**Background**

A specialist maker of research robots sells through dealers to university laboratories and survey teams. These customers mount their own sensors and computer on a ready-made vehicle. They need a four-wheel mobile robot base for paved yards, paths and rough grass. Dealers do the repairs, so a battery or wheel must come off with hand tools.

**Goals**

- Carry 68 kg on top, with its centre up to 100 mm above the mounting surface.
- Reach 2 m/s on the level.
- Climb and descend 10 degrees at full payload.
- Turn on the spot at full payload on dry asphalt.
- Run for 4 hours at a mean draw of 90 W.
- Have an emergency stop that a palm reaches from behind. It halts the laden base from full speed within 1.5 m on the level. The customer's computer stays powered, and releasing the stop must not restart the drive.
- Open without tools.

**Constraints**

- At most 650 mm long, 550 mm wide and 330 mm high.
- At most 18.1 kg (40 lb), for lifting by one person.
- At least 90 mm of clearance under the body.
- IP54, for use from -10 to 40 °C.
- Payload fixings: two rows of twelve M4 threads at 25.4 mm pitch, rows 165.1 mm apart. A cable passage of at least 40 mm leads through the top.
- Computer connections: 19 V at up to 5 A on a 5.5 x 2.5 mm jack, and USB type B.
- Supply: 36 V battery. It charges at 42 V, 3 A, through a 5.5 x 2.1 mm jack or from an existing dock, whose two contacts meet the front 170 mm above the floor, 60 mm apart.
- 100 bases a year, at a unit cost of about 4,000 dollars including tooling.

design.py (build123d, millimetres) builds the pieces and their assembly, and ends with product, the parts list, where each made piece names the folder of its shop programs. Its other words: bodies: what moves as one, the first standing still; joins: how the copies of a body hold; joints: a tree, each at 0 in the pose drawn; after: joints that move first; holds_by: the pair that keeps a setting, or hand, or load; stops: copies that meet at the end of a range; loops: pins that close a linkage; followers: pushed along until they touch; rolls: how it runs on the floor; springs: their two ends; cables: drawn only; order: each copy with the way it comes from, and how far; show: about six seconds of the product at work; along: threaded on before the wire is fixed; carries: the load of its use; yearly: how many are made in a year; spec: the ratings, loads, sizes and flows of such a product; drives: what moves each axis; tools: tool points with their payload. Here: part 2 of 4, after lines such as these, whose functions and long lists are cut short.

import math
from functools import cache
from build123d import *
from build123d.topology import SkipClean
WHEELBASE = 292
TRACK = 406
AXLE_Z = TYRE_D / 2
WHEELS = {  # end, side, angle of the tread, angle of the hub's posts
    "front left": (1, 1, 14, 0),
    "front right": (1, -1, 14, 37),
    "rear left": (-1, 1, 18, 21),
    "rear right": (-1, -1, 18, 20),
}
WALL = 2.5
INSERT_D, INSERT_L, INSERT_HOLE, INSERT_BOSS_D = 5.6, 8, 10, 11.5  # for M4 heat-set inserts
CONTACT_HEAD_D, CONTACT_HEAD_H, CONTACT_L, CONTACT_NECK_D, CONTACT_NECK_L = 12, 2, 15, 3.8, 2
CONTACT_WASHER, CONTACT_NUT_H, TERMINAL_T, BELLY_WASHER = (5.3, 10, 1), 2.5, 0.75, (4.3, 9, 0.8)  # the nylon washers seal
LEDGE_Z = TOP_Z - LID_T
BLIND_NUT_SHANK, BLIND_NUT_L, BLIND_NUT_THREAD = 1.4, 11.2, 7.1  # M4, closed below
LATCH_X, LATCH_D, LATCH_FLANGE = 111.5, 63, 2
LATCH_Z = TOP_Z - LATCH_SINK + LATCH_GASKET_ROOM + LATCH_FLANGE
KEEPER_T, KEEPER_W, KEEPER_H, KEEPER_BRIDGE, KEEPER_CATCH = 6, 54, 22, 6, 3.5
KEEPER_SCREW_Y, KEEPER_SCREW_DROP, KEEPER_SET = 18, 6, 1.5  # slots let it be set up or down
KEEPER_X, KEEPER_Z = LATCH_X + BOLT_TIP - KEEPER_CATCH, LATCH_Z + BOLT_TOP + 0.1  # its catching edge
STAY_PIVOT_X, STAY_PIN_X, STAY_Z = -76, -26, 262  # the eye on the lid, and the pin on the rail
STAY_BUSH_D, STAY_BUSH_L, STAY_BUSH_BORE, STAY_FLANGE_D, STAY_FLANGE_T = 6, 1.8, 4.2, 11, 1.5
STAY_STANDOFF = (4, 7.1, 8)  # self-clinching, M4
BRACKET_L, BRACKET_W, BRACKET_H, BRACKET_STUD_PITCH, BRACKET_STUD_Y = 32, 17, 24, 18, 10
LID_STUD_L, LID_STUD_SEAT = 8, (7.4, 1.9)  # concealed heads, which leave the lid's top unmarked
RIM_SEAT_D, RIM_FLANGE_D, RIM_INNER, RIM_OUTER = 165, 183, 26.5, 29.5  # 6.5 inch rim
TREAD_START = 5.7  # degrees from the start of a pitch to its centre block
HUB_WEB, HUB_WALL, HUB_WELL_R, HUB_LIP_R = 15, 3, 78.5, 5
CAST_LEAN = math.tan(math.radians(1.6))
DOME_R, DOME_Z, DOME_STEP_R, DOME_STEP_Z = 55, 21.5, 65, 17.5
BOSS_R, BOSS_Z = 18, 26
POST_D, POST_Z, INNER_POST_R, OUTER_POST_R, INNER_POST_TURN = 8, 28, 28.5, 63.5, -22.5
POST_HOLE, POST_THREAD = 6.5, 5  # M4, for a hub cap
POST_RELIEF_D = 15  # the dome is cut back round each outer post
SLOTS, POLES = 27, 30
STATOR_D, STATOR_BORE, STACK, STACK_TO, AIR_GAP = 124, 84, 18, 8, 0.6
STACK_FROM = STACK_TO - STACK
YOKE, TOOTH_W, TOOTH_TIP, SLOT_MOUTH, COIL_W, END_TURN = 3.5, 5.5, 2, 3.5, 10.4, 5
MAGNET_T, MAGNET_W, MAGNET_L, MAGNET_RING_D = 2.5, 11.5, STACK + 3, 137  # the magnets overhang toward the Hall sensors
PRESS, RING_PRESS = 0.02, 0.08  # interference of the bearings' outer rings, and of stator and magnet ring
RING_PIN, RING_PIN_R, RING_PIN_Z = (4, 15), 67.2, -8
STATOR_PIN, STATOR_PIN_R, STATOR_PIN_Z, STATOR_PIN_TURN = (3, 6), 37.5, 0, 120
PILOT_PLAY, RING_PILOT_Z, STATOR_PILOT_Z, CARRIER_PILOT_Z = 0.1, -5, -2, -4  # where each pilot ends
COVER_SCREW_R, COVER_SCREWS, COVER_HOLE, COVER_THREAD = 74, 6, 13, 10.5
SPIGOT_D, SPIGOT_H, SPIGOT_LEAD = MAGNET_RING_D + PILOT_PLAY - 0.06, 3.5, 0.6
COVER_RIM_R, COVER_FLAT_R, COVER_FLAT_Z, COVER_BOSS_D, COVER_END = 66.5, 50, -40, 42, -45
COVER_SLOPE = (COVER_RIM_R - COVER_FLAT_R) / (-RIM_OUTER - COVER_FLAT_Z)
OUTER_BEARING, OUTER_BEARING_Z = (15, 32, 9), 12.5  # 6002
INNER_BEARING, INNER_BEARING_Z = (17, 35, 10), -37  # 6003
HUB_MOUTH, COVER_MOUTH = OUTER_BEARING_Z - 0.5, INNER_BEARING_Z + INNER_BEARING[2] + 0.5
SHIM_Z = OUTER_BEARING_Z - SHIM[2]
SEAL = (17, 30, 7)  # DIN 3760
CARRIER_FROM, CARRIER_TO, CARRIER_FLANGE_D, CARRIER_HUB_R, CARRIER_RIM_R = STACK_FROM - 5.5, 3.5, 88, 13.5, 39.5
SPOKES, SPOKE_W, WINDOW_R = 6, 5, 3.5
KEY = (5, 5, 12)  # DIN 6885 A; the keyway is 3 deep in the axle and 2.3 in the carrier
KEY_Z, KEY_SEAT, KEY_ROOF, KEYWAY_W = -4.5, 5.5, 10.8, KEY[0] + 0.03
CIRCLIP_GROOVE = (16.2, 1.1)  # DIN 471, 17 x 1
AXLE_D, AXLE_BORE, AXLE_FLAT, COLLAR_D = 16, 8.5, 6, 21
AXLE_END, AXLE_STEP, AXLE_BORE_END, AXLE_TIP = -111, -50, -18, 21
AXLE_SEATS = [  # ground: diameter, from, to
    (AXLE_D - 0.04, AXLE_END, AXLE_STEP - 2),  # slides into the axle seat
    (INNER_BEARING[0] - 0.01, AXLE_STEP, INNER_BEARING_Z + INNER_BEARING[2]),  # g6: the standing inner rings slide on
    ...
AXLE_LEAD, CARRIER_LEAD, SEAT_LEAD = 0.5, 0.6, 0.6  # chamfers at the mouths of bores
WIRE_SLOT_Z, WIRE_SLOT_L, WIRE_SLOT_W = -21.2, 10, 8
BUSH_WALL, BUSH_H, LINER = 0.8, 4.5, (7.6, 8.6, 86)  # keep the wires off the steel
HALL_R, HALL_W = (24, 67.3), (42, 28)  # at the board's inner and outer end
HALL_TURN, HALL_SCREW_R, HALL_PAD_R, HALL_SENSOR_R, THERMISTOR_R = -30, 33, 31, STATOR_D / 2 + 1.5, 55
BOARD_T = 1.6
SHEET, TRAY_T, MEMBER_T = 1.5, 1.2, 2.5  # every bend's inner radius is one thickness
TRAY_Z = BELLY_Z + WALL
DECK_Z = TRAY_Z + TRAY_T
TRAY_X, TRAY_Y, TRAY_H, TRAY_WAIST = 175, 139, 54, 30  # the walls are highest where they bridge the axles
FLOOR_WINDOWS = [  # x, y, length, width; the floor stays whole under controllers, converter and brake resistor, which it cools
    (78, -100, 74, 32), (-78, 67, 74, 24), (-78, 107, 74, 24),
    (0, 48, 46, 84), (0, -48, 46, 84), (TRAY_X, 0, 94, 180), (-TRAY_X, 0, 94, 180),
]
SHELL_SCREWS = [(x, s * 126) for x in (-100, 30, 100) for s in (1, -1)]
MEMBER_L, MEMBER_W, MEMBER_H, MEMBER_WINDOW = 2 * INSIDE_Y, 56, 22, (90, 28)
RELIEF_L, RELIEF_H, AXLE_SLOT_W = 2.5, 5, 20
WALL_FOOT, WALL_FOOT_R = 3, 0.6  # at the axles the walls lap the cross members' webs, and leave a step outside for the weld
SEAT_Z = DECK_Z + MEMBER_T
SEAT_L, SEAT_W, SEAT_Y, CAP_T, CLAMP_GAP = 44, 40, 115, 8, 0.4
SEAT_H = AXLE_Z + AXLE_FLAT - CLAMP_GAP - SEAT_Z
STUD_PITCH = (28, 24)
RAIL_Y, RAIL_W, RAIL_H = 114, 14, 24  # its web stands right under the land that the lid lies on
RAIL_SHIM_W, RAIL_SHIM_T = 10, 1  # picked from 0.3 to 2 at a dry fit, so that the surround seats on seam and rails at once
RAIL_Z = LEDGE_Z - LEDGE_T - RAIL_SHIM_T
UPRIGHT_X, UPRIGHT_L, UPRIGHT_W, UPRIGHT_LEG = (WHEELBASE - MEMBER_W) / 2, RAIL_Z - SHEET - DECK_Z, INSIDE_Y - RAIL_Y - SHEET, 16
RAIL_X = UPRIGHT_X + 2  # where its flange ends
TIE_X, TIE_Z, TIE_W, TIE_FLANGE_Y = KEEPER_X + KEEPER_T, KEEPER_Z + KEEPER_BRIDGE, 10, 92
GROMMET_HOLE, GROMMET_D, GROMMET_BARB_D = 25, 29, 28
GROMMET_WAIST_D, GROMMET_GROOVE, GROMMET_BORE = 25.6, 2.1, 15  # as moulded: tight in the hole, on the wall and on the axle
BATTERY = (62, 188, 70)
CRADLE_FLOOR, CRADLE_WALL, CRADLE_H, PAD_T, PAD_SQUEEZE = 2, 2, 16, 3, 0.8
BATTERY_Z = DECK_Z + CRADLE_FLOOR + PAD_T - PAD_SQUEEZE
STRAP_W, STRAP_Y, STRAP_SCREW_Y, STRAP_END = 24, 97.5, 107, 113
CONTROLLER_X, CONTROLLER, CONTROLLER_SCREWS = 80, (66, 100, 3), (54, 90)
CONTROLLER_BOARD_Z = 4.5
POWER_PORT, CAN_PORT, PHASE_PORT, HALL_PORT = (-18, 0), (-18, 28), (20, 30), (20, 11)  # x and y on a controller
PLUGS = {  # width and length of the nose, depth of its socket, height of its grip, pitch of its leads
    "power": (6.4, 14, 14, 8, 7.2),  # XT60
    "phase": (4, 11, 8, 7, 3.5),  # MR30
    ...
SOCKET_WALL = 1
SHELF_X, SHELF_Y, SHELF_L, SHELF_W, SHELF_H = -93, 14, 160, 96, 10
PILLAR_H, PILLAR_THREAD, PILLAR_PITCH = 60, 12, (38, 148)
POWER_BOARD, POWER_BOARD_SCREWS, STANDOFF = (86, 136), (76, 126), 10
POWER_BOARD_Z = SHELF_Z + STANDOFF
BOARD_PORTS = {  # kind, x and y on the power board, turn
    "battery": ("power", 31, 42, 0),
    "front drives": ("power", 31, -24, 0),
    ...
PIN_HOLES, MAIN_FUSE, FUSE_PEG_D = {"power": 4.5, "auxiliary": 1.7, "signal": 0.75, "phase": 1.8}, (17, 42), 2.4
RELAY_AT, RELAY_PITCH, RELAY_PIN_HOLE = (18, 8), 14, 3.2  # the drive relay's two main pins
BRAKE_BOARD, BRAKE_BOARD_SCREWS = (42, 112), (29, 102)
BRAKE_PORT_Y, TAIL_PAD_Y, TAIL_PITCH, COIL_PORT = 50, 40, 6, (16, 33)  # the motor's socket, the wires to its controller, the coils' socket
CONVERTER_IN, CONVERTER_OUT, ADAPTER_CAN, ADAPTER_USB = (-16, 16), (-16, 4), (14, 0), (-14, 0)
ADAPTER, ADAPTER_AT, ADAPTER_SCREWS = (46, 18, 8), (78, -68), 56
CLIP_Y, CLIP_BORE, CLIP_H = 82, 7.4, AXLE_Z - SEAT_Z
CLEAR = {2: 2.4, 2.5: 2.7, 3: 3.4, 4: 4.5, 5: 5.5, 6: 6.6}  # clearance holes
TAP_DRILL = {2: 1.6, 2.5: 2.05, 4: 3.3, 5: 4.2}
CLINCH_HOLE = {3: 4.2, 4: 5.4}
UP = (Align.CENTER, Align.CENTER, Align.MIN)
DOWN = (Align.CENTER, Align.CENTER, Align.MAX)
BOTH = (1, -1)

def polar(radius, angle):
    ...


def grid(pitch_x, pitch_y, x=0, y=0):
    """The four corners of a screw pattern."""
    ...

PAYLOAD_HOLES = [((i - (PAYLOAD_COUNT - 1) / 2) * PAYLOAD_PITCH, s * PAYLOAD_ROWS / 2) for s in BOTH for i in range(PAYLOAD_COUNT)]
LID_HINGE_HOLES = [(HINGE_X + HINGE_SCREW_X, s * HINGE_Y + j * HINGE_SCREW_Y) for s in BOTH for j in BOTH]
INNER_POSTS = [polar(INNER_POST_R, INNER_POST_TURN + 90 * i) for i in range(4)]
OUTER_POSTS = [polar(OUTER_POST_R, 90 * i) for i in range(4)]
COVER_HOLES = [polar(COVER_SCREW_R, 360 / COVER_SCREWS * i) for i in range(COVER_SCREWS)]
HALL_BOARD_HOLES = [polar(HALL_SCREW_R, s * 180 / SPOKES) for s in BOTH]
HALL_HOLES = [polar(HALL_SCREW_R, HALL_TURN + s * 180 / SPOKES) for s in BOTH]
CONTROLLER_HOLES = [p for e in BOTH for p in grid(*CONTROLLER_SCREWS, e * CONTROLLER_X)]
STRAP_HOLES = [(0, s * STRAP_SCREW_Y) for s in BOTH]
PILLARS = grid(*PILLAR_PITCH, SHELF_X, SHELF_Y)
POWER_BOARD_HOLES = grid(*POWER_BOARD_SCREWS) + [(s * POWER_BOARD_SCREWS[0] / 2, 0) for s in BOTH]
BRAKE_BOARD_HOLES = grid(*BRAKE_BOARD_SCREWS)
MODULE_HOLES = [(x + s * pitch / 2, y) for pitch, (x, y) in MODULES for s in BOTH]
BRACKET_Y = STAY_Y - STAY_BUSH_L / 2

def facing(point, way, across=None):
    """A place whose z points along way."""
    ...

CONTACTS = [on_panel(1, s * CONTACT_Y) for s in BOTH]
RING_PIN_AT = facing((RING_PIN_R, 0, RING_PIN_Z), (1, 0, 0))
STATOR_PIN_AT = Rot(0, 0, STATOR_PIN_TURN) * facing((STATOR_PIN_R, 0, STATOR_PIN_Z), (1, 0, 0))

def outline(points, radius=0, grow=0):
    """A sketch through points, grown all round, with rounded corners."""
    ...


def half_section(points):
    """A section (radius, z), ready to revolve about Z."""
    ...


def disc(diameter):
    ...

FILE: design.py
def hub_casting(stock=0):
    """The hub as cast, with stock on the faces that are turned."""
    seat, flange = RIM_SEAT_D / 2 + stock, RIM_FLANGE_D / 2 + stock
    end, web, dome = -RIM_INNER - stock, HUB_WEB - HUB_WALL, DOME_Z - HUB_WALL
    draft, lip = stock / 2, (HUB_WELL_R + (RIM_OUTER + stock - HUB_WEB) * CAST_LEAN, RIM_OUTER + stock)
    with BuildPart() as hub:
        with BuildSketch(Plane.XZ) as section:
            add(outline([(0, BOSS_Z), (BOSS_R, BOSS_Z), (BOSS_R + 4, DOME_Z), (DOME_R, DOME_Z), (DOME_STEP_R - 3, DOME_STEP_Z), (DOME_STEP_R, DOME_STEP_Z),
                         (DOME_STEP_R + 0.5, HUB_WEB), (HUB_WELL_R, HUB_WEB), lip, (flange - draft / 4, RIM_OUTER + stock),
                         (flange, RIM_INNER - stock), (seat + draft, RIM_INNER - stock), (seat, end), (HUB_WELL_R + (web - end) * CAST_LEAN, end), (HUB_WELL_R, web),
                         (DOME_STEP_R - 2, web), (DOME_STEP_R - 4, web + 2.5), (DOME_R - 1, dome), (21, dome), (20.5, HUB_MOUTH - stock), (0, HUB_MOUTH - stock)]))
            blends = [(lip, HUB_LIP_R + stock), ((HUB_WELL_R, HUB_WEB), 2.5), ((HUB_WELL_R, web), 3), ((21, dome), 3), ((BOSS_R + 4, DOME_Z), 3)]
            for corner, radius in blends + [((seat + draft, RIM_INNER - stock), 2.5)] * (stock > 0):
                fillet(section.vertices().sort_by_distance(corner)[0], radius)
        revolve(axis=Axis.Z)
        with BuildPart(mode=Mode.PRIVATE) as rib:  # seats the magnet ring and takes a cover screw
            with BuildSketch(Plane.XY.offset(web + 1).reverse()):
                with Locations((MAGNET_RING_D / 2 - 2.6, 0)):
                    RectangleRounded(24, 9.5, 1.5, align=(Align.MIN, Align.CENTER))
            extrude(amount=web + 1 - end, taper=1.2)
            Cylinder(RIM_SEAT_D / 2 - 1, 4 * RIM_OUTER, mode=Mode.INTERSECT)
        with PolarLocations(0, COVER_SCREWS):
            add(rib.part)
        fillet(hub.edges(Select.NEW).filter_by(lambda edge: edge.center().Z > end + 1), 2)
        with BuildPart():  # keeps the wall's thickness behind the reliefs
            with Locations(*[(x, y, DOME_STEP_Z - HUB_WALL) for x, y in OUTER_POSTS]):
                Cone(POST_RELIEF_D / 2 + 1.5, POST_RELIEF_D / 2 + 5, dome - DOME_STEP_Z + HUB_WALL + 0.5, align=UP)
            revolve(half_section([(0, web), (DOME_STEP_R + 3, web), (DOME_R - 1, DOME_Z - 1), (0, DOME_Z - 1)]), Axis.Z, mode=Mode.INTERSECT)
        with Locations(*[(x, y, DOME_STEP_Z) for x, y in OUTER_POSTS]):
            Cone(POST_RELIEF_D / 2, POST_RELIEF_D / 2 + 0.5, 5, align=UP, mode=Mode.SUBTRACT)
        with Locations(*[(x, y, POST_Z) for x, y in OUTER_POSTS]):
            Cone(POST_D / 2 + 1, POST_D / 2 + 0.3, POST_Z - HUB_WEB + 0.5, align=DOWN)
        with Locations(*[(x, y, POST_Z) for x, y in INNER_POSTS]):
            Cone(POST_D / 2 + 0.3, POST_D / 2, POST_Z - DOME_Z, align=DOWN)
        with Locations(*[(x, y, DOME_Z) for x, y in INNER_POSTS]):
            Cone(POST_D / 2 + 1.1, POST_D / 2 + 0.7, 2.2, align=UP)
        with Locations(*[(*polar(DOME_STEP_R + 4, a), HUB_WEB) for a in (45, 225)]):
            Cone(6, 6.5, 5, align=UP, mode=Mode.SUBTRACT)  # scallops in the dome's step
    return hub.part


def tapped_hole(diameter, thread, depth):
    """A blind tapped hole from z = 0 down: the thread at its major diameter, then the tap drill's hole."""
    core = TAP_DRILL[diameter] / 2
    with BuildPart() as hole:
        revolve(half_section([(0, 0), (diameter / 2, 0), (diameter / 2, -thread), (core, -thread), (core, -depth), (0, -depth - 0.6 * core)]), Axis.Z)
    return hole.part


def hub_bores():
    """Pilot and seat of the magnet ring, and seat of the bearing (N7), each from its mouth on."""
    ring, bearing, floor = (MAGNET_RING_D - RING_PRESS) / 2, (OUTER_BEARING[1] - PRESS) / 2, OUTER_BEARING_Z + OUTER_BEARING[2]
    pilot = (MAGNET_RING_D + PILOT_PLAY) / 2
    return ([(pilot + 0.8, -RIM_INNER), (pilot, 0.8 - RIM_INNER), (pilot, RING_PILOT_Z), (ring, RING_PILOT_Z + 1), (ring, STACK_TO)],
            [(bearing + 0.5, HUB_MOUTH), (bearing, HUB_MOUTH + 0.5), (bearing, floor), (bearing - 2, floor), (bearing - 2, floor + 1)])


def make_wheel_hub():
    with BuildPart() as hub:
        add(hub_casting())
        for bore in hub_bores():
            revolve(half_section([(0, bore[0][1]), *bore, (0, bore[-1][1])]), Axis.Z, mode=Mode.SUBTRACT)
        with Locations(*[(x, y, POST_Z) for x, y in INNER_POSTS + OUTER_POSTS]):
            add(tapped_hole(4, POST_THREAD, POST_HOLE), mode=Mode.SUBTRACT)
        with Locations(*[Location((x, y, -RIM_INNER), (180, 0, 0)) for x, y in COVER_HOLES]):
            add(tapped_hole(4, COVER_THREAD, COVER_HOLE), mode=Mode.SUBTRACT)
        extrude(RING_PIN_AT * disc(RING_PIN[0]), amount=RING_PIN[1] + 1, mode=Mode.SUBTRACT)  # H7
    return hub.part


def cover_casting(stock=0):
    """The motor's inboard cover as cast; its rim is the tyre's inner flange."""
    flange, spigot = RIM_FLANGE_D / 2 + stock, SPIGOT_D / 2 + stock
    face, back, lip = stock - RIM_INNER, -RIM_OUTER - stock, SPIGOT_H - RIM_INNER + stock
    mouth, draft = COVER_MOUTH + stock, stock / 8
    with BuildPart() as cover:
        with BuildSketch(Plane.XZ) as section:
            add(outline([(0, COVER_END - stock), (COVER_BOSS_D / 2 + stock - draft, COVER_END - stock), (COVER_BOSS_D / 2 + stock, COVER_FLAT_Z), (COVER_FLAT_R, COVER_FLAT_Z),
                         (COVER_RIM_R - COVER_SLOPE * stock, back), (flange - draft, back), (flange, face), (spigot + draft, face), (spigot, lip), (spigot - stock - 3.5 + (lip + RIM_INNER) / 7, lip),
                         (spigot - stock - 3.5, -RIM_INNER), (COVER_FLAT_R - 1, COVER_FLAT_Z + HUB_WALL), (22, COVER_FLAT_Z + HUB_WALL), (22 - (mouth - COVER_FLAT_Z - HUB_WALL) * 2 * CAST_LEAN, mouth), (0, mouth)]))
            for corner in ((22, COVER_FLAT_Z + HUB_WALL), (COVER_FLAT_R, COVER_FLAT_Z)):
                fillet(section.vertices().sort_by_distance(corner)[0], 3)
            if stock:
                fillet([section.vertices().sort_by_distance(corner)[0] for corner in ((spigot + draft, face), (COVER_BOSS_D / 2 + stock, COVER_FLAT_Z))], 2)
            else:
                chamfer(section.vertices().sort_by_distance((spigot, lip))[0], SPIGOT_LEAD)
        revolve(axis=Axis.Z)
    return cover.part


def cover_bore():
    """Seats of the bearing (N7) and the shaft seal (H8), from the mouth on."""
    bearing, seal = (INNER_BEARING[1] - PRESS) / 2, SEAL[1] / 2
    return [(bearing + 0.5, COVER_MOUTH), (bearing, COVER_MOUTH - 0.5), (bearing, INNER_BEARING_Z), (seal + 0.3, INNER_BEARING_Z),
            (seal, INNER_BEARING_Z - 0.8), (seal, COVER_END)]


def make_motor_cover():
    with BuildPart() as cover:
        add(cover_casting())
        revolve(half_section([(0, COVER_MOUTH), *cover_bore(), (0, COVER_END)]), Axis.Z, mode=Mode.SUBTRACT)
        with Locations(*COVER_HOLES):
            Hole(CLEAR[4] / 2)
    return cover.part


def axle_profile(stock=0):
    """Radius and z from each end of the axle to its collar, with stock on the ground seats."""
    shank, journal, seat, pilot, tip = (diameter / 2 + stock for diameter, *_ in AXLE_SEATS)
    shank_end, collar = AXLE_SEATS[0][2], AXLE_SEATS[1][2]
    inboard = [(shank - 0.8, AXLE_END), (shank, AXLE_END + 0.8), (shank, shank_end), (journal, AXLE_STEP), (journal, collar), (COLLAR_D / 2, collar)]
    outboard = [(tip - 0.6, AXLE_TIP), (tip, AXLE_TIP - 0.6), (tip, SHIM_Z), (pilot - 0.2, SHIM_Z), (pilot, SHIM_Z - 0.6),
                (pilot, CARRIER_PILOT_Z), (seat, CARRIER_PILOT_Z - 0.5), (seat, CARRIER_FROM), (COLLAR_D / 2, CARRIER_FROM)]
    return inboard, outboard


AXLE_FLAT_Z, AXLE_FLAT_L = SEAT_Y - TRACK / 2, SEAT_W + 0.6  # the cap lies in this notch


def make_axle():
    """Flat, wire slot and keyway all face +x."""
    bore, (inboard, outboard) = AXLE_BORE / 2, axle_profile()
    cable_way = [(0, AXLE_BORE_END + 0.6 * bore), (bore, AXLE_BORE_END), (bore, AXLE_END + AXLE_LEAD), (bore + AXLE_LEAD, AXLE_END)]
    with BuildPart() as axle:
        revolve(half_section([*inboard, *outboard[::-1], (0, AXLE_TIP), *cable_way]), Axis.Z)
        with BuildSketch(Plane.XY.offset(CARRIER_TO)):
            Circle(COLLAR_D / 2)
            Circle(CIRCLIP_GROOVE[0] / 2, mode=Mode.SUBTRACT)
        extrude(amount=CIRCLIP_GROOVE[1], mode=Mode.SUBTRACT)
        with Locations((AXLE_FLAT, 0, AXLE_FLAT_Z)):
            Box(5, AXLE_D, AXLE_FLAT_L, align=(Align.MIN, Align.CENTER, Align.CENTER), mode=Mode.SUBTRACT)
        for floor, z, length, width in ((KEY_SEAT, KEY_Z, KEY[2], KEY[0]), (0, WIRE_SLOT_Z, WIRE_SLOT_L, WIRE_SLOT_W)):
            with BuildSketch(Plane.YZ.offset(floor)):
                with Locations((0, z)):
                    SlotOverall(length, width, rotation=90)
            extrude(amount=COLLAR_D, mode=Mode.SUBTRACT)
    return axle.part


def make_wire_bush():
    with BuildPart() as bush:
        with BuildSketch():
            SlotOverall(WIRE_SLOT_L - 0.1, WIRE_SLOT_W - 0.1)
            SlotOverall(WIRE_SLOT_L - 0.1 - 2 * BUSH_WALL, WIRE_SLOT_W - 0.1 - 2 * BUSH_WALL, mode=Mode.SUBTRACT)
        extrude(amount=BUSH_H)
        fillet(bush.edges().filter_by(Plane.XY), 0.3)
    return bush.part


def carrier_windows():
    with BuildSketch() as windows:
        Circle(CARRIER_RIM_R)
        Circle(CARRIER_HUB_R, mode=Mode.SUBTRACT)
        with PolarLocations(CARRIER_RIM_R / 2, SPOKES):
            Rectangle(CARRIER_RIM_R + 2, SPOKE_W, mode=Mode.SUBTRACT)
        fillet(windows.vertices(), WINDOW_R)
    return windows.sketch


CARRIER_PILOT_R, CARRIER_SEAT_R = (STATOR_BORE - PILOT_PLAY) / 2, (STATOR_BORE + RING_PRESS) / 2
CARRIER_PROFILE = [(CARRIER_PILOT_R - 0.4, CARRIER_TO), (CARRIER_PILOT_R, CARRIER_TO - 1), (CARRIER_PILOT_R, STATOR_PILOT_Z), (CARRIER_SEAT_R, STATOR_PILOT_Z - 0.5),
                   (CARRIER_SEAT_R, STACK_FROM), (CARRIER_FLANGE_D / 2, STACK_FROM), (CARRIER_FLANGE_D / 2, CARRIER_FROM)]
HALL_THREAD, HALL_HOLE = 6, 8


def make_stator_carrier():
    bore = INNER_BEARING[0] / 2
    with BuildPart() as carrier:
        revolve(half_section([*CARRIER_PROFILE, (bore + CARRIER_LEAD, CARRIER_FROM), (bore, CARRIER_FROM + CARRIER_LEAD), (bore, CARRIER_TO)]), Axis.Z)
        extrude(carrier_windows(), amount=STACK, both=True, mode=Mode.SUBTRACT)
        Box(KEY_ROOF, KEYWAY_W, 2 * STACK, align=(Align.MIN, Align.CENTER, Align.CENTER), mode=Mode.SUBTRACT)
        with Locations(*[Location((x, y, CARRIER_FROM), (180, 0, 0)) for x, y in HALL_HOLES]):
            add(tapped_hole(2.5, HALL_THREAD, HALL_HOLE), mode=Mode.SUBTRACT)
        with Locations(STATOR_PIN_AT):
            Cylinder(STATOR_PIN[0] / 2, STATOR_PIN[1], align=UP, mode=Mode.SUBTRACT)  # H7
            Cone(0, STATOR_PIN[0] / 2, 0.3 * STATOR_PIN[0], align=DOWN, mode=Mode.SUBTRACT)
    return carrier.part


def make_stator_core():
    root, tip = STATOR_BORE / 2 + YOKE, STATOR_D / 2 - TOOTH_TIP
    with BuildPart() as core:
        with BuildSketch(Plane.XY.offset(STACK_FROM)):
            Circle(STATOR_D / 2)
            Circle(tip, mode=Mode.SUBTRACT)
            with PolarLocations(tip, SLOTS, 180 / SLOTS):
                Rectangle(3 * TOOTH_TIP, SLOT_MOUTH, mode=Mode.SUBTRACT)
            Circle(root)
            with PolarLocations((root + tip) / 2, SLOTS):
                Rectangle(tip - root + 1, TOOTH_W)
            Circle(STATOR_BORE / 2, mode=Mode.SUBTRACT)
            with PolarLocations(STATOR_PIN_R, 1, STATOR_PIN_TURN):  # keyway, under a tooth
                Rectangle(STATOR_PIN[1] + 0.4, STATOR_PIN[0] + 0.1, align=(Align.MIN, Align.CENTER), mode=Mode.SUBTRACT)
        extrude(amount=STACK)
    return core.part


PHASE_JOINTS, PHASE_JOINT_R, PHASE_JOINT_Z = [360 / SLOTS * i for i in (1, 2, 3)], 48, STACK_FROM - 10  # where the leads meet the winding


def make_winding():
    root, tip = STATOR_BORE / 2 + YOKE + 1, STATOR_D / 2 - TOOTH_TIP - 0.5
    with BuildPart() as coil:
        with BuildSketch(Plane.YZ.offset(root) * Pos(0, STACK_TO - STACK / 2)):
            RectangleRounded(COIL_W, STACK + 2 * END_TURN, 4)
            Rectangle(TOOTH_W, STACK, mode=Mode.SUBTRACT)
        extrude(amount=tip - root)
    with BuildPart() as winding:
        revolve(half_section([(root - 1.5, STACK_FROM - 1.5), (root + 1, STACK_FROM - 1.5), (root + 1, STACK_FROM - 4), (root - 1.5, STACK_FROM - 4)]), Axis.Z)  # links between coils
        with PolarLocations(0, SLOTS):
            add(coil.part)
        with Locations(*[Rot(0, 0, a) * Pos(PHASE_JOINT_R, 0, PHASE_JOINT_Z - 2) for a in PHASE_JOINTS]):
            Box(5, 3.6, 8, align=(Align.MIN, Align.CENTER, Align.MIN))
    return winding.part


def make_magnet_ring():
    face = STATOR_D / 2 + AIR_GAP
    with BuildPart() as ring:
        with BuildSketch(Plane.XY.offset(STACK_TO)):
            Circle(MAGNET_RING_D / 2)
            Circle(face + MAGNET_T, mode=Mode.SUBTRACT)
            with PolarLocations(face, POLES):
                Rectangle(MAGNET_T + 0.5, MAGNET_W, align=(Align.MIN, Align.CENTER))
        extrude(amount=-MAGNET_L)
        chamfer(ring.edges().sort_by(SortBy.LENGTH)[-2:], 0.5)
        with Locations((RING_PIN_R - 0.2, 0, STACK_TO)):  # keyway, behind a magnet's middle
            Box(RING_PIN[1], RING_PIN[0] + 0.1, MAGNET_L, align=(Align.MIN, Align.CENTER, Align.MAX), mode=Mode.SUBTRACT)
    return ring.part


def make_hall_board():
    """A sector about +x; its parts face the stator."""
    inner, outer = HALL_R
    half = [(inner, HALL_W[0] / 2), (HALL_SCREW_R, HALL_W[0] / 2), (CARRIER_RIM_R + 2, HALL_W[1] / 2), (outer + 1, HALL_W[1] / 2)]
    with BuildPart() as board:
        with BuildSketch() as shape:
            add(outline(half + [(x, -y) for x, y in half[::-1]]))
            Circle(outer, mode=Mode.INTERSECT)
            fillet(shape.vertices().filter_by(lambda v: abs(v.Y) > 1), 1.5)
            with Locations(*HALL_BOARD_HOLES):
                Circle(CLEAR[2.5] / 2, mode=Mode.SUBTRACT)
        extrude(amount=BOARD_T)
    return board.part


def make_ring(bore, outside, width, edge=0):
    """Bearing rings, washers, flat seals and sleeves, standing on z = 0."""
    with BuildPart() as ring:
        Cylinder(outside / 2, width, align=UP)
        Hole(bore / 2)
        if edge:
            chamfer(ring.edges().filter_by(GeomType.CIRCLE), edge)
    return ring.part


def make_bearing(bore, outside, width, race):
    """Inner and outer ring, parted at the race's diameter."""
    with BuildPart() as inner:
        add(make_ring(bore, race - 0.6, width))
        with Locations((0, 0, width / 2)):
            Torus(race / 2, 0.82, mode=Mode.SUBTRACT)
    with BuildPart() as outer:
        add(make_ring(race, outside, width, 0.3))
        with Locations((0, 0, width / 2)):
            Torus(race / 2, 0.8)
    return inner.part, outer.part


def make_shaft_seal():
    bore, outside, width = SEAL
    r = (bore - 0.04) / 2  # the lip, as stretched on its journal
    h = outside / 2 - r
    case = [(0.93, 0), (1, 0.1), (1, 0.9), (0.93, 1), (0.76, 1), (0.72, 0.95), (0.72, 0.28)]
    lip = [(0.3, 0.28), (0.25, 0.42), (0.38, 0.6), (0.36, 0.88), (0.23, 0.95), (0, 0.72), (0.2, 0.28), (0.22, 0)]
    with BuildPart() as seal:
        revolve(half_section([(r + a * h, b * width) for a, b in case] + [(r + a * width, b * width) for a, b in lip]), Axis.Z)
    return seal.part


def make_key():
    with BuildPart() as key:
        with BuildSketch(Plane.YZ):
            SlotOverall(KEY[2], KEY[0], rotation=90)
        extrude(amount=KEY[1])
    return key.part


def make_circlip():
    inner = CIRCLIP_GROOVE[0] / 2
    with BuildPart() as clip:
        with BuildSketch():
            with Locations((0, 0.46)):
                Circle(inner + 1.84)
            with GridLocations(6.7, 0, 2, 1):
                Rectangle(3.4, inner + 3.8, align=(Align.CENTER, Align.MAX))
            Circle(inner + 3.8, mode=Mode.INTERSECT)
            Circle(inner, mode=Mode.SUBTRACT)
            Rectangle(3.3, 2 * inner, align=(Align.CENTER, Align.MAX), mode=Mode.SUBTRACT)
            with Locations((3.35, -9.6), (-3.35, -9.6)):
                Circle(0.85, mode=Mode.SUBTRACT)
        extrude(amount=1)
    return clip.part


# ================================================================ Frame
# A bent piece runs along x; its section is the middle line of the sheet, as (y, z).

def channel(half_width, height, thickness):
    y = half_width - thickness / 2
    return [(-y, height), (-y, thickness / 2), (y, thickness / 2), (y, height)]


def corner_section(width, height, thickness):
    return [(-width, thickness / 2), (-thickness / 2, thickness / 2), (-thickness / 2, height)]


TRAY_SECTION = channel(TRAY_Y, TRAY_H, TRAY_T)
MEMBER_SECTION = channel(MEMBER_W / 2, MEMBER_H, MEMBER_T)
SHELF_SECTION = channel(SHELF_W / 2, SHELF_H, SHEET)
UPRIGHT_SECTION = corner_section(UPRIGHT_W, UPRIGHT_LEG, SHEET)
RAIL_SECTION = corner_section(RAIL_W, RAIL_H, SHEET)  # upside down
TIE_SECTION = corner_section(TIE_W, RAIL_H, SHEET)  # upside down
BRACKET_SECTION = corner_section(BRACKET_W, BRACKET_H, SHEET)  # upside down
STRAP_H = BATTERY_Z + BATTERY[2] - DECK_Z - CRADLE_FLOOR
STRAP_HALF = [(STRAP_Y, SHEET / 2), (STRAP_Y, STRAP_H + SHEET / 2), (STRAP_END, STRAP_H + SHEET / 2)]  # upside down
STRAP_SECTION = [(-y, z) for y, z in STRAP_HALF[::-1]] + STRAP_HALF


def bent(section, thickness):
    with BuildSketch(Plane.YZ) as profile:
        with BuildLine():
            FilletPolyline(*section, radius=1.5 * thickness)
        trace(line_width=thickness)
    return profile.sketch


def make_tray():
    axle, shoulder, top = AXLE_Z - TRAY_Z, UPRIGHT_X - UPRIGHT_LEG - 6, TRAY_H + 1
    with BuildPart() as tray:
        extrude(bent(TRAY_SECTION, TRAY_T), amount=TRAY_X, both=True)
        with BuildSketch(Plane.XZ):
            add(outline([(-shoulder, top), (35 - shoulder, TRAY_WAIST), (shoulder - 35, TRAY_WAIST), (shoulder, top)]))
            for e in BOTH:
                add(outline([(e * (TRAY_X - 18), top), (e * (TRAY_X + 1), TRAY_WAIST - 2), (e * (TRAY_X + 1), top)]))
        extrude(amount=TRAY_Y + 1, both=True, mode=Mode.SUBTRACT)
        for s in BOTH:  # the bend stops at the uprights; beyond them the cross members carry the walls
            with BuildSketch(Plane.XZ.offset(s * TRAY_Y)):
                with Locations(*[(e * WHEELBASE / 2, 0) for e in BOTH]):
                    SlotCenterToCenter(2 * axle, AXLE_SLOT_W, rotation=90)
                with GridLocations(2 * TRAY_X, 0, 2, 1):
                    RectangleRounded(2 * (TRAY_X - UPRIGHT_X + SHEET), 2 * WALL_FOOT, WALL_FOOT_R)
            extrude(amount=7, both=True, mode=Mode.SUBTRACT)
        with BuildSketch():
            for x, y, length, width in FLOOR_WINDOWS:
                with Locations((x, y)):
                    RectangleRounded(length, width, 10)
            with Locations(*SHELL_SCREWS):
                Circle(CLINCH_HOLE[4] / 2)
        extrude(amount=TRAY_T, mode=Mode.SUBTRACT)
        with Locations(*CONTROLLER_HOLES, *MODULE_HOLES):
            Hole(1.5)  # M3 clinch studs
        with Locations(*STRAP_HOLES, *PILLARS):
            Hole(2)  # M4 clinch studs
    return tray.part


def make_cross_member():
    """Web and flanges butt against the tray's walls, which keep its ends square when uneven ground twists the frame."""
    with BuildPart() as member:
        extrude(bent(MEMBER_SECTION, MEMBER_T), amount=MEMBER_L / 2, both=True)
        with Locations(*[p for s in BOTH for p in grid(*STUD_PITCH[::-1], s * SEAT_Y)]):
            Hole(3)  # M6 clinch studs
        with Locations(*[(y, x) for x, y in BRAKE_BOARD_HOLES]):
            Hole(CLINCH_HOLE[3] / 2)
        with BuildSketch():
            SlotOverall(*MEMBER_WINDOW)
        extrude(amount=MEMBER_T, mode=Mode.SUBTRACT)
    return member.part


def make_upright():
    """Stands in the corner of wall and cross member. Its ends are alike, so it serves both sides; its length sets the rail's height."""
    with BuildPart() as upright:
        extrude(bent(UPRIGHT_SECTION, SHEET), amount=UPRIGHT_L / 2, both=True)
        chamfer(upright.edges().filter_by(Axis.Z).group_by(Axis.Y)[0], 2)  # clears the rail's bend
        with GridLocations(UPRIGHT_L, 0, 2, 1):
            Box(2 * RELIEF_L, 8, UPRIGHT_LEG, align=UP, mode=Mode.SUBTRACT)  # clears the tray's bend
    return upright.part


def top_angle(section, start, end, flange):
    """An angle of the frame's top. Its flange stops short, which lets a socket down to the clamp nuts."""
    with BuildPart() as bar:
        extrude(Pos(start, 0) * bent(section, SHEET), amount=end - start, dir=(1, 0, 0))
        with GridLocations(3 * flange, 0, 2, 1):
            Box(flange, 2 * RAIL_W, RELIEF_H, align=UP, mode=Mode.SUBTRACT)
    return bar.part


def make_left_rail():
    with BuildPart() as rail:
        add(top_angle(RAIL_SECTION, -RAIL_X, TIE_X, RAIL_X))
        with Locations(Plane.XZ * Pos(STAY_PIN_X, RAIL_Z - STAY_Z)):
            Hole(STAY_STANDOFF[1] / 2)
    return rail.part


def make_right_rail():
    with BuildPart() as rail:
        add(make_left_rail())
        mirror(about=Plane.YZ, mode=Mode.REPLACE)
    return rail.part


def make_rail_shim():
    with BuildPart() as shim:
        with BuildSketch():
            RectangleRounded(2 * RAIL_X, RAIL_SHIM_W, 2)
        extrude(amount=RAIL_SHIM_T)
    return shim.part


def make_stay_bracket():
    with BuildPart() as bracket:
        extrude(bent(BRACKET_SECTION, SHEET), amount=BRACKET_L / 2, both=True)
        chamfer(bracket.edges().filter_by(Axis.Y).group_by(Axis.Z)[-1], 10)
        fillet(bracket.edges().filter_by(Axis.Z).group_by(Axis.Y)[0], 3)
        with Locations(*[(s * BRACKET_STUD_PITCH / 2, -BRACKET_STUD_Y) for s in BOTH]):
            Hole(CLEAR[4] / 2)
        with Locations(Plane.XZ * Pos(0, LEDGE_Z - STAY_Z)):
            Hole(CLINCH_HOLE[4] / 2)
    return bracket.part


def make_frame_tie():
    reach = RAIL_Y + SHEET + 2
    with BuildPart() as tie:
        add(top_angle(TIE_SECTION, -reach, reach, TIE_FLANGE_Y))
        with Locations(*[Plane.XZ * Pos(s * KEEPER_SCREW_Y, KEEPER_BRIDGE + KEEPER_SCREW_DROP) for s in BOTH]):
            Hole(CLINCH_HOLE[4] / 2)
    return tie.part


def make_shelf():
    """It lies across the robot."""
    with BuildPart() as shelf:
        extrude(bent(SHELF_SECTION, SHEET), amount=SHELF_L / 2, both=True)
        with Locations(*grid(*PILLAR_PITCH[::-1])):
            Hole(CLEAR[4] / 2)
        with Locations(*[(y, x) for x, y in POWER_BOARD_HOLES]):
            Hole(CLINCH_HOLE[3] / 2)
        with BuildSketch():  # air reaches the power board's underside
            RectangleRounded(POWER_BOARD_SCREWS[1] - 6, POWER_BOARD_SCREWS[0] - 16, 8)
        extrude(amount=SHEET, mode=Mode.SUBTRACT)
    return shelf.part


def make_battery_strap():
    with BuildPart() as strap:
        extrude(bent(STRAP_SECTION, SHEET), amount=STRAP_W / 2, both=True)
        with Locations(*STRAP_HOLES):
            Hole(CLEAR[4] / 2)
    return strap.part


def make_battery_cradle():
    width, length = BATTERY[0] + 0.6, BATTERY[1] + 0.6
    with BuildPart() as cradle:
        with BuildSketch():
            RectangleRounded(width + 2 * CRADLE_WALL, length + 2 * CRADLE_WALL, 5 + CRADLE_WALL)
        extrude(amount=CRADLE_H)
        with BuildSketch():
            RectangleRounded(STRAP_W, 2 * STRAP_END, 4)
        extrude(amount=CRADLE_FLOOR)
        with BuildSketch(Plane.XY.offset(CRADLE_FLOOR)):
            RectangleRounded(width, length, 5)
        extrude(amount=CRADLE_H, mode=Mode.SUBTRACT)
        chamfer(cradle.faces().sort_by(Axis.Z)[-1].inner_wires()[0].edges(), 0.8)
        with Locations(*STRAP_HOLES):
            Hole(CLEAR[4] / 2)
    return cradle.part


def make_battery_pad():
    with BuildPart() as pad:
        with BuildSketch():
            RectangleRounded(BATTERY[0] - 6, BATTERY[1] - 6, 5)
        extrude(amount=PAD_T)
    return pad.part


def make_axle_seat():
    with BuildPart() as seat:
        Box(SEAT_L, SEAT_W, SEAT_H, align=UP)
        with Locations(Plane.XZ.offset(SEAT_W / 2) * Pos(0, AXLE_Z - SEAT_Z)):
            CounterSinkHole(AXLE_D / 2, AXLE_D / 2 + SEAT_LEAD, counter_sink_angle=90)  # H7; the axle enters from -y
        with Locations(*grid(*STUD_PITCH)):
            Hole(CLEAR[6] / 2)
    return seat.part


def make_axle_cap():
    with BuildPart() as cap:
        Box(SEAT_L, SEAT_W, CAP_T, align=UP)
        with Locations(*grid(*STUD_PITCH)):
            Hole(CLEAR[6] / 2)
    return cap.part


def make_grommet():
    """The wall's outer face is z = 0. A thin cone carries the collar, which follows an axle that stands 1 off the hole's middle."""
    flange, barb, waist, bore = GROMMET_D / 2, GROMMET_BARB_D / 2, GROMMET_WAIST_D / 2, GROMMET_BORE / 2
    outer, inner = (GROMMET_GROOVE - WALL) / 2, -(GROMMET_GROOVE + WALL) / 2
    rim = [(flange - 0.8, 2), (flange, 1.2), (flange, outer), (waist, outer), (waist, inner), (barb, inner), (waist - 0.8, inner - 2), (waist - 2, inner - 2)]
    collar = [(waist - 2, 1), (bore + 1.2, 2), (bore, 3), (bore, 5), (bore + 2.4, 5), (bore + 2.4, 2.6), (waist - 1.6, 2)]
    with BuildPart() as grommet:
        revolve(half_section(rim + collar), Axis.Z)
    return grommet.part


# ================================================================ Electrics

CONTACT_PROFILE = [(1.9, -CONTACT_L), (2.5, 0.6 - CONTACT_L), (2.5, -CONTACT_NECK_L), (CONTACT_NECK_D / 2, -CONTACT_NECK_L), (CONTACT_NECK_D / 2, 0),
                   (CONTACT_HEAD_D / 2, 0), (CONTACT_HEAD_D / 2, CONTACT_HEAD_H - 0.6), (CONTACT_HEAD_D / 2 - 0.6, CONTACT_HEAD_H)]


def make_dock_contact():
    """A button with an M5 shank."""
    with BuildPart() as contact:
        revolve(half_section([(0, -CONTACT_L), *CONTACT_PROFILE, (0, CONTACT_HEAD_H)]), Axis.Z)
    return contact.part

def make_power_board():
    with BuildPart() as board:
        with BuildSketch():
            RectangleRounded(*POWER_BOARD, 3)
            with Locations(*POWER_BOARD_HOLES):
                Circle(1.6, mode=Mode.SUBTRACT)
            with Locations(MAIN_FUSE):
                Circle(FUSE_PEG_D / 2, mode=Mode.SUBTRACT)
            with Locations(RELAY_AT), GridLocations(0, RELAY_PITCH, 1, 2):
                Circle(RELAY_PIN_HOLE / 2, mode=Mode.SUBTRACT)
            for kind, x, y, turn in BOARD_PORTS.values():
                with Locations(Location((x, y), turn)), GridLocations(0, PLUGS[kind][4], 1, 2):
                    Circle(PIN_HOLES[kind] / 2, mode=Mode.SUBTRACT)
        extrude(amount=BOARD_T)
    return board.part


def make_brake_board():
    """It lies along y in a cross member, and serves a motor at each end."""
    with BuildPart() as board:
        with BuildSketch():
            RectangleRounded(*BRAKE_BOARD, 3)
            with Locations(*BRAKE_BOARD_HOLES):
                Circle(1.6, mode=Mode.SUBTRACT)
            for pitch, y in ((PLUGS["phase"][4], BRAKE_PORT_Y), (TAIL_PITCH, TAIL_PAD_Y)):
                with GridLocations(pitch, 2 * y, 3, 2):
                    Circle(PIN_HOLES["phase"] / 2, mode=Mode.SUBTRACT)
        extrude(amount=BOARD_T)
    return board.part


def keyed(kind, grow=0):
    """A plug's section; two cut corners let it in one way only."""
    x, y, cut = PLUGS[kind][0] / 2, PLUGS[kind][1] / 2, PLUGS[kind][0] / 4
    return outline([(x, y), (-x, y), (-x, cut - y), (cut - x, -y), (x - cut, -y), (x, cut - y)], grow=grow)


def make_socket(kind):
    depth = PLUGS[kind][2]
    with BuildPart() as socket:
        extrude(keyed(kind, SOCKET_WALL), amount=depth)
        extrude(Pos(0, 0, depth) * keyed(kind), amount=-0.6 * depth, mode=Mode.SUBTRACT)
    return socket.part


def make_plug(kind):
    """Drawn where it sits in its socket."""
    depth, grip = PLUGS[kind][2:4]
    with BuildPart() as plug:
        extrude(Pos(0, 0, depth) * keyed(kind, SOCKET_WALL), amount=grip)
        extrude(Pos(0, 0, depth) * keyed(kind, 0.01), amount=-0.55 * depth)
        chamfer(plug.edges().group_by(Axis.Z)[0], 0.3)
    return plug.part


BATTERY_OUTLET = (-22, SHELF_Y + BOARD_PORTS["battery"][2])


def make_battery():
    with BuildPart() as pack:
        Box(*BATTERY, align=UP)
        fillet(pack.edges().filter_by(Axis.Z), 7)
        fillet(pack.edges().filter_by(Axis.Z, reverse=True), 2)
        with Locations((*BATTERY_OUTLET, BATTERY[2])):
            Box(7, 14, 4, align=UP)
    return pack.part


def make_controller_sink():
    with BuildPart() as sink:
        with BuildSketch():
            RectangleRounded(*CONTROLLER[:2], 3)
        extrude(amount=CONTROLLER[2])
        with GridLocations(0, 40, 1, 2):
            Box(44, 30, CONTROLLER_BOARD_Z, align=UP)  # the two bridges lie on these pads
        with Locations(*grid(*CONTROLLER_SCREWS)):
            Hole(CLEAR[3] / 2)
    return sink.part


def make_controller_board():
    top = CONTROLLER_BOARD_Z + BOARD_T
    with BuildPart() as board:
        with Locations((0, 0, CONTROLLER_BOARD_Z)):
            Box(CONTROLLER[0] - 4, 80, BOARD_T, align=UP)
        for kind, (x, y) in (("power", POWER_PORT), ("can", CAN_PORT), ("phase", PHASE_PORT), ("hall", HALL_PORT)):
            with Locations(*{(x, s * y, top) for s in BOTH}):
                add(make_socket(kind))
        with Locations((4, 0, top)):
            with GridLocations(0, 13, 1, 6):
                Cylinder(5, 16, align=UP)  # link capacitors
        with Locations((-8, 18, top), (-8, -18, top)):
            Box(10, 10, 1.5, align=UP)  # processors
    return board.part


def make_module(size, screws, ports):
    """A potted box with two ears; ports are (kind or None for a lead's outlet, x, y)."""
    with BuildPart() as module:
        Box(*size, align=UP)
        fillet(module.edges().filter_by(Axis.Z), 3)
        with BuildSketch():
            SlotCenterToCenter(screws, 10)
        extrude(amount=2)
        with GridLocations(screws, 0, 2, 1):
            Hole(CLEAR[3] / 2)
        for kind, x, y in ports:
            with Locations((x, y, size[2])):
                add(make_socket(kind)) if kind else Cylinder(4.5, 3, align=UP)
    return module.part


def make_cable_clip():
    """Self-adhesive; the cables run along y."""
    with BuildPart() as clip:
        Box(15, 15, 1.5, align=UP)
        with BuildSketch(Plane.XZ):
            Rectangle(4, CLIP_H, align=(Align.CENTER, Align.MIN))
            with Locations((0, CLIP_H)):
                Circle(CLIP_BORE / 2 + 1.2)
                Circle(CLIP_BORE / 2, mode=Mode.SUBTRACT)
                Rectangle(1.6, CLIP_BORE, align=(Align.CENTER, Align.MIN), mode=Mode.SUBTRACT)
        extrude(amount=3, both=True)
    return clip.part


def make_ring_terminal():
    with BuildPart() as terminal:
        with BuildSketch():
            Circle(4)
            Rectangle(8, 2.8, align=(Align.MIN, Align.CENTER))
            Circle(2.65, mode=Mode.SUBTRACT)
        extrude(amount=TERMINAL_T)
        with Locations(Plane.YZ.offset(7) * Pos(0, 2.2)):
            Cylinder(2.15, 10, align=UP)
    return terminal.part


def make_barrel_socket():
    with BuildPart() as socket:
        revolve(half_section([(0, 1), (1.1, 1), (1.1, -8), (3.15, -8), (3.15, 2), (6.4, 2), (6.9, 1.5), (6.9, 0), (6, 0), (6, -14), (0, -14)]), Axis.Z)
        with Locations((2, 0, -14), (-2, 0, -14)):
            Box(0.4, 2.2, 4.5, align=DOWN)
    return socket.part


def make_usb_socket():
    """Type B behind a sealed flange; its lead is moulded on."""
    with BuildPart() as socket:
        revolve(half_section([(0, 2.5), (9.4, 2.5), (10, 1.9), (10, 0), (8, 0), (8, -14), (7, -14), (7, -20), (3.5, -24), (0, -24)]), Axis.Z)
        with BuildSketch(Plane.XY.offset(2.5)) as mouth:
            Rectangle(8.5, 7.8)
            chamfer(mouth.vertices().group_by(Axis.Y)[0], 1.5)
            Rectangle(5.6, 3.2, mode=Mode.SUBTRACT)
        extrude(amount=-9, mode=Mode.SUBTRACT)
    return socket.part


def make_button_body():
    with BuildPart() as body:
        revolve(half_section([(0, -3), (7.35, -3), (7.35, 2), (10.2, 2), (11, 1.2), (11, 0), (9.5, 0), (9.5, -16), (8.5, -16), (8.5, -30), (0, -30)]), Axis.Z)
        with Locations((2.4, 0, -30), (-2.4, 0, -30)):
            Box(0.5, 2.8, 7, align=DOWN)
    return body.part


def make_button_cap():
    with BuildPart() as cap:
        revolve(half_section([(0, -0.5), (7.25, -0.5), (7.25, 2), (7, 2.3), (0, 2.3)]), Axis.Z)
    return cap.part


def make_stop_body():
    with BuildPart() as body:
        revolve(half_section([(0, 0.2), (6.7, 0.2), (6.7, 5), (9, 5), (10, 4), (10, 0), (8, 0), (8, -9.5), (7.5, -9.5), (7.5, -28), (0, -28)]), Axis.Z)
        with Locations((2.4, 0, -28), (-2.4, 0, -28)):
            Box(0.5, 2.8, 6, align=DOWN)
    return body.part


def make_stop_head():
    with BuildPart() as head:
        revolve(half_section([(0, 4.2), (6.6, 4.2), (6.6, 13), (15, 13), (15, 27), (0, 27)]), Axis.Z)
        fillet(head.edges().sort_by(Axis.Z)[-1], 7)
    return head.part


# ================================================================ Fasteners

HEADS = {  # diameter, height, socket across flats
    ("ISO4762", 2.5): (4.5, 2.5, 2), ("ISO4762", 3): (5.5, 3, 2.5), ("ISO4762", 4): (7, 4, 3),
    ("ISO7380", 4): (7.6, 2.2, 2.5), ("ISO10642", 2): (4.48, 0, 1.3),
}


def make_screw(standard, diameter, length):
    head, height, socket = HEADS[standard, diameter]
    r, h = diameter / 2, head / 2
    top = {"ISO4762": [(r, 0), (h, 0), (h, 0.9 * height), (0.9 * h, height)],
           "ISO7380": [(r, 0), (h, 0), (h, 0.15 * height), (0.9 * h, 0.4 * height), (0.45 * h, height)],
           "ISO10642": [(r, r - h), (h, 0)]}[standard]
    with BuildPart() as screw:
        revolve(half_section([(0, -length), (0.78 * r, -length), (r, 0.24 * r - length), *top, (0, height)]), Axis.Z)
        with BuildSketch(Plane.XY.offset(height)):
            RegularPolygon(socket / 2, 6, major_radius=False)
        extrude(amount=-0.6 * socket, mode=Mode.SUBTRACT)
    return screw.part


def make_nut(diameter, across_flats, height):
    with BuildPart() as nut:
        with BuildSketch():
            RegularPolygon(across_flats / 2, 6, major_radius=False)
            Circle(diameter / 2, mode=Mode.SUBTRACT)
        extrude(amount=height)
    return nut.part


def make_clinch_nut(diameter, outside, height):
    with BuildPart() as nut:
        Cylinder(outside / 2, height, align=UP)
        Cylinder(CLINCH_HOLE[diameter] / 2, 0.9, align=DOWN)
        Hole(diameter / 2)
    return nut.part


def make_blind_nut():
    """Self-clinching and closed; its shank rises into the sheet above z = 0."""
    top, end = BLIND_NUT_SHANK, BLIND_NUT_SHANK - BLIND_NUT_L
    with BuildPart() as nut:
        revolve(half_section([(0, top), (CLINCH_HOLE[4] / 2, top), (CLINCH_HOLE[4] / 2, 0), (3.2, 0), (3.2, -1.1), (2.6, -1.1), (2.6, end), (0, end)]), Axis.Z)
        with Locations((0, 0, top)):
            add(tapped_hole(4, BLIND_NUT_THREAD, BLIND_NUT_THREAD + 1.5), mode=Mode.SUBTRACT)
    return nut.part


def make_pillar():
    with BuildPart() as pillar:
        with BuildSketch():
            RegularPolygon(3.5, 6, major_radius=False)
        extrude(amount=PILLAR_H)
        with Locations((0, 0, 0), (0, 0, PILLAR_H)):
            Hole(2, PILLAR_THREAD)
    return pillar.part


def make_o_ring(bore, cord):
    with BuildPart() as ring:
        Torus((bore + cord) / 2, cord / 2)
    return ring.part


def make_stud(diameter, length):
    with BuildPart() as stud:
        Cylinder(diameter / 2, length, align=UP)
        chamfer(stud.edges().sort_by(Axis.Z)[-1], diameter / 10)
    return stud.part


def make_lid_stud():
    """Its head is clinched into a blind seat below z = 0."""
    with BuildPart() as stud:
        add(make_stud(4, LID_STUD_L))
        Cylinder(LID_STUD_SEAT[0] / 2, LID_STUD_SEAT[1], align=DOWN)
    return stud.part


def make_insert():
    with BuildPart() as insert:
        Cylinder(INSERT_D / 2, INSERT_L, align=DOWN)  # at the root of its knurl, which stands 0.35 proud and melts into the wall
        Hole(2)
    return insert.part


# ================================================================ Places

ABOVE, BELOW, AHEAD, BEHIND = (0, 0, 1), (0, 0, -1), (1, 0, 0), (-1, 0, 0)
CORNERS = [(end, side) for end, side, *_ in WHEELS.values()]
AXLES = [facing((e * WHEELBASE / 2, s * TRACK / 2, AXLE_Z), (0, s, 0), ABOVE) for e, s in CORNERS]
HUBS = [axle * Rot(0, 0, wheel[3]) for axle, wheel in zip(AXLES, WHEELS.values())]
TYRES = [facing(axle.position, (0, -1, 0)) * Rot(0, 0, wheel[2] - TREAD_START) for axle, wheel in zip(AXLES, WHEELS.values())]
SEATS = [Location((e * WHEELBASE / 2, s * SEAT_Y, SEAT_Z), (0, 0, 90 + s * 90)) for e, s in CORNERS]
CLAMP_STUDS = [p for e, s in CORNERS for p in grid(*STUD_PITCH, e * WHEELBASE / 2, s * SEAT_Y)]
KEEPER_SCREWS = [(s * KEEPER_SCREW_Y, KEEPER_Z - KEEPER_SCREW_DROP) for s in BOTH]
BLIND_NUTS = PAYLOAD_HOLES + LID_HINGE_HOLES
CONTROLLERS = [Location((e * CONTROLLER_X, 0, DECK_Z), (0, 0, 90 - e * 90)) for e in BOTH]
ON_BOARD = {name: Location((SHELF_X + x, SHELF_Y + y, POWER_BOARD_Z + BOARD_T), (0, 0, turn)) for name, (_, x, y, turn) in BOARD_PORTS.items()}
BOARD_SOCKETS = {kind: [ON_BOARD[name] for name, port in BOARD_PORTS.items() if port[0] == kind] for kind in ("power", "auxiliary", "signal")}
ADAPTER_CAN_SOCKET, ADAPTER_USB_SOCKET = (Pos(*ADAPTER_AT, DECK_Z) * Pos(*port, ADAPTER[2]) for port in (ADAPTER_CAN, ADAPTER_USB))
BRAKE_BOARDS = [Location((e * WHEELBASE / 2, 0, DECK_Z + STANDOFF), (0, 0, 90 - e * 90)) for e in BOTH]
BRAKE_SCREWS = [p for e in BOTH for p in grid(*BRAKE_BOARD_SCREWS, e * WHEELBASE / 2)]
BRAKE_SOCKETS = [Location((e * WHEELBASE / 2, s * BRAKE_PORT_Y, DECK_Z + STANDOFF + BOARD_T), (0, 0, s * 90)) for e, s in CORNERS]
COIL_SOCKETS = [place * Pos(*COIL_PORT, BOARD_T) for place in BRAKE_BOARDS]
STAY_BUSHES = [*[facing((STAY_PIVOT_X, s * BRACKET_Y, STAY_Z), (0, s, 0)) for s in BOTH],
               *[facing((STAY_PIN_X, s * (BRACKET_Y + STAY_BUSH_L), STAY_Z), (0, -s, 0)) for s in BOTH]]
BEHIND_WALL = Location((0, 0, -WALL), (180, 0, 0))
TERMINALS = [place * BEHIND_WALL * Pos(0, 0, CONTACT_NUT_H) for place in CONTACTS]
LATCH = Pos(LATCH_X, 0, LATCH_Z)


def on_controller(end, port, side=1):
    return Location((end * (CONTROLLER_X + port[0]), side * port[1], DECK_Z + CONTROLLER_BOARD_Z + BOARD_T), (0, 0, 90 - end * 90))


CAN_SOCKETS = {  # plugs and leads both take their places from here
    "front link": on_controller(1, CAN_PORT), "rear link": on_controller(-1, CAN_PORT),
    "command": on_controller(1, CAN_PORT, -1), "adapter": ADAPTER_CAN_SOCKET, "stop line": on_controller(-1, CAN_PORT, -1),
}


# ================================================================ Harness

def lead(diameter, colour, corners):
    """A wire along straight runs, bent at three and a half diameters."""
    corners = [Vector(c) for c in corners]
    ways = [(b - a).normalized() for a, b in zip(corners, corners[1:])]
    through = [(corners[0], ways[0])]
    for corner, before, after in zip(corners[1:], ways, ways[1:]):
        reach = max(3.5 * diameter * math.tan(math.radians(before.get_angle(after)) / 2), 1)
        through += [(corner - before * reach, before), (corner + after * reach, after)]
    through.append((corners[-1], ways[-1]))
    return {"d": diameter, "finish": f"{colour} rubber", "through": [["frame", list(point), list(way)] for point, way in through]}


def pins(place, pitch, across=(0, 1, 0), z=0):
    """The two terminals of a part."""
    return [(place * Pos(Vector(across) * (s * pitch / 2) + Vector(0, 0, z))).position for s in BOTH]


def plug_pins(place, kind):
    return pins(place, PLUGS[kind][4], z=sum(PLUGS[kind][2:4]))


def plug_top(place, kind):
    return place.position + Vector(0, 0, sum(PLUGS[kind][2:4]))


def pair(diameter, starts, ends, between):
    """A red and a black wire; between gives the corners from a start and its end."""
    return [lead(diameter, colour, [a, *between(a, b), b]) for colour, a, b in zip(("red", "black"), starts, ends)]


def over(z):
    return lambda a, b: [(a.X, a.Y, z), (b.X, b.Y, z)]


def motor_leads(axle, socket, end, side):
    """Down the axle's slot, along its bore and through a clip: three phases by way of the brake board, and the Hall cable, to the controller."""
    apart, rise_y, loop_z, hall_y, hall_z = 1.4, 70, 156, 62, 146
    pitch, top = PLUGS["phase"][4], sum(PLUGS["phase"][2:4])

    def through_axle(start, up, across, rise):
        x, y, z = up * apart, across * apart, WIRE_SLOT_Z + 1 - up * apart
        inside = [(axle * Pos(p)).position for p in (start, (15, y, z), (x, y, z))]
        return [*inside, Vector(inside[-1].X, side * rise, inside[-1].Z)]

    wires = []
    for colour, pin, up, across, turn in zip(("yellow", "blue", "green"), (1, 0, -1), (1, 1, -1), (-1, 1, 1), PHASE_JOINTS):
        way = through_axle((*polar(PHASE_JOINT_R, turn), PHASE_JOINT_Z), up, across, rise_y + up * apart)
        brake, drive = ((place * Pos(0, pin * pitch, top)).position for place in (socket, on_controller(end, PHASE_PORT, side)))
        pad = (socket * Pos(TAIL_PAD_Y - BRAKE_PORT_Y, pin * TAIL_PITCH)).position
        wires.append(lead(2.4, colour, [*way, *over(loop_z)(way[-1], brake), brake]))
        wires.append(lead(2.4, colour, [pad, *over(loop_z + 3 - 3 * pin * side * end)(pad, drive), drive]))
    way = through_axle((*polar(HALL_PAD_R, HALL_TURN), CARRIER_FROM - BOARD_T - 1.2), -1, -1, hall_y)
    plug = plug_top(on_controller(end, HALL_PORT, side), "hall")
    rise, fall = over(hall_z)(way[-1], plug)
    return [*wires, lead(2.4, "black", [*way, rise, (end * (UPRIGHT_X + 6), side * hall_y, hall_z), fall, plug])]
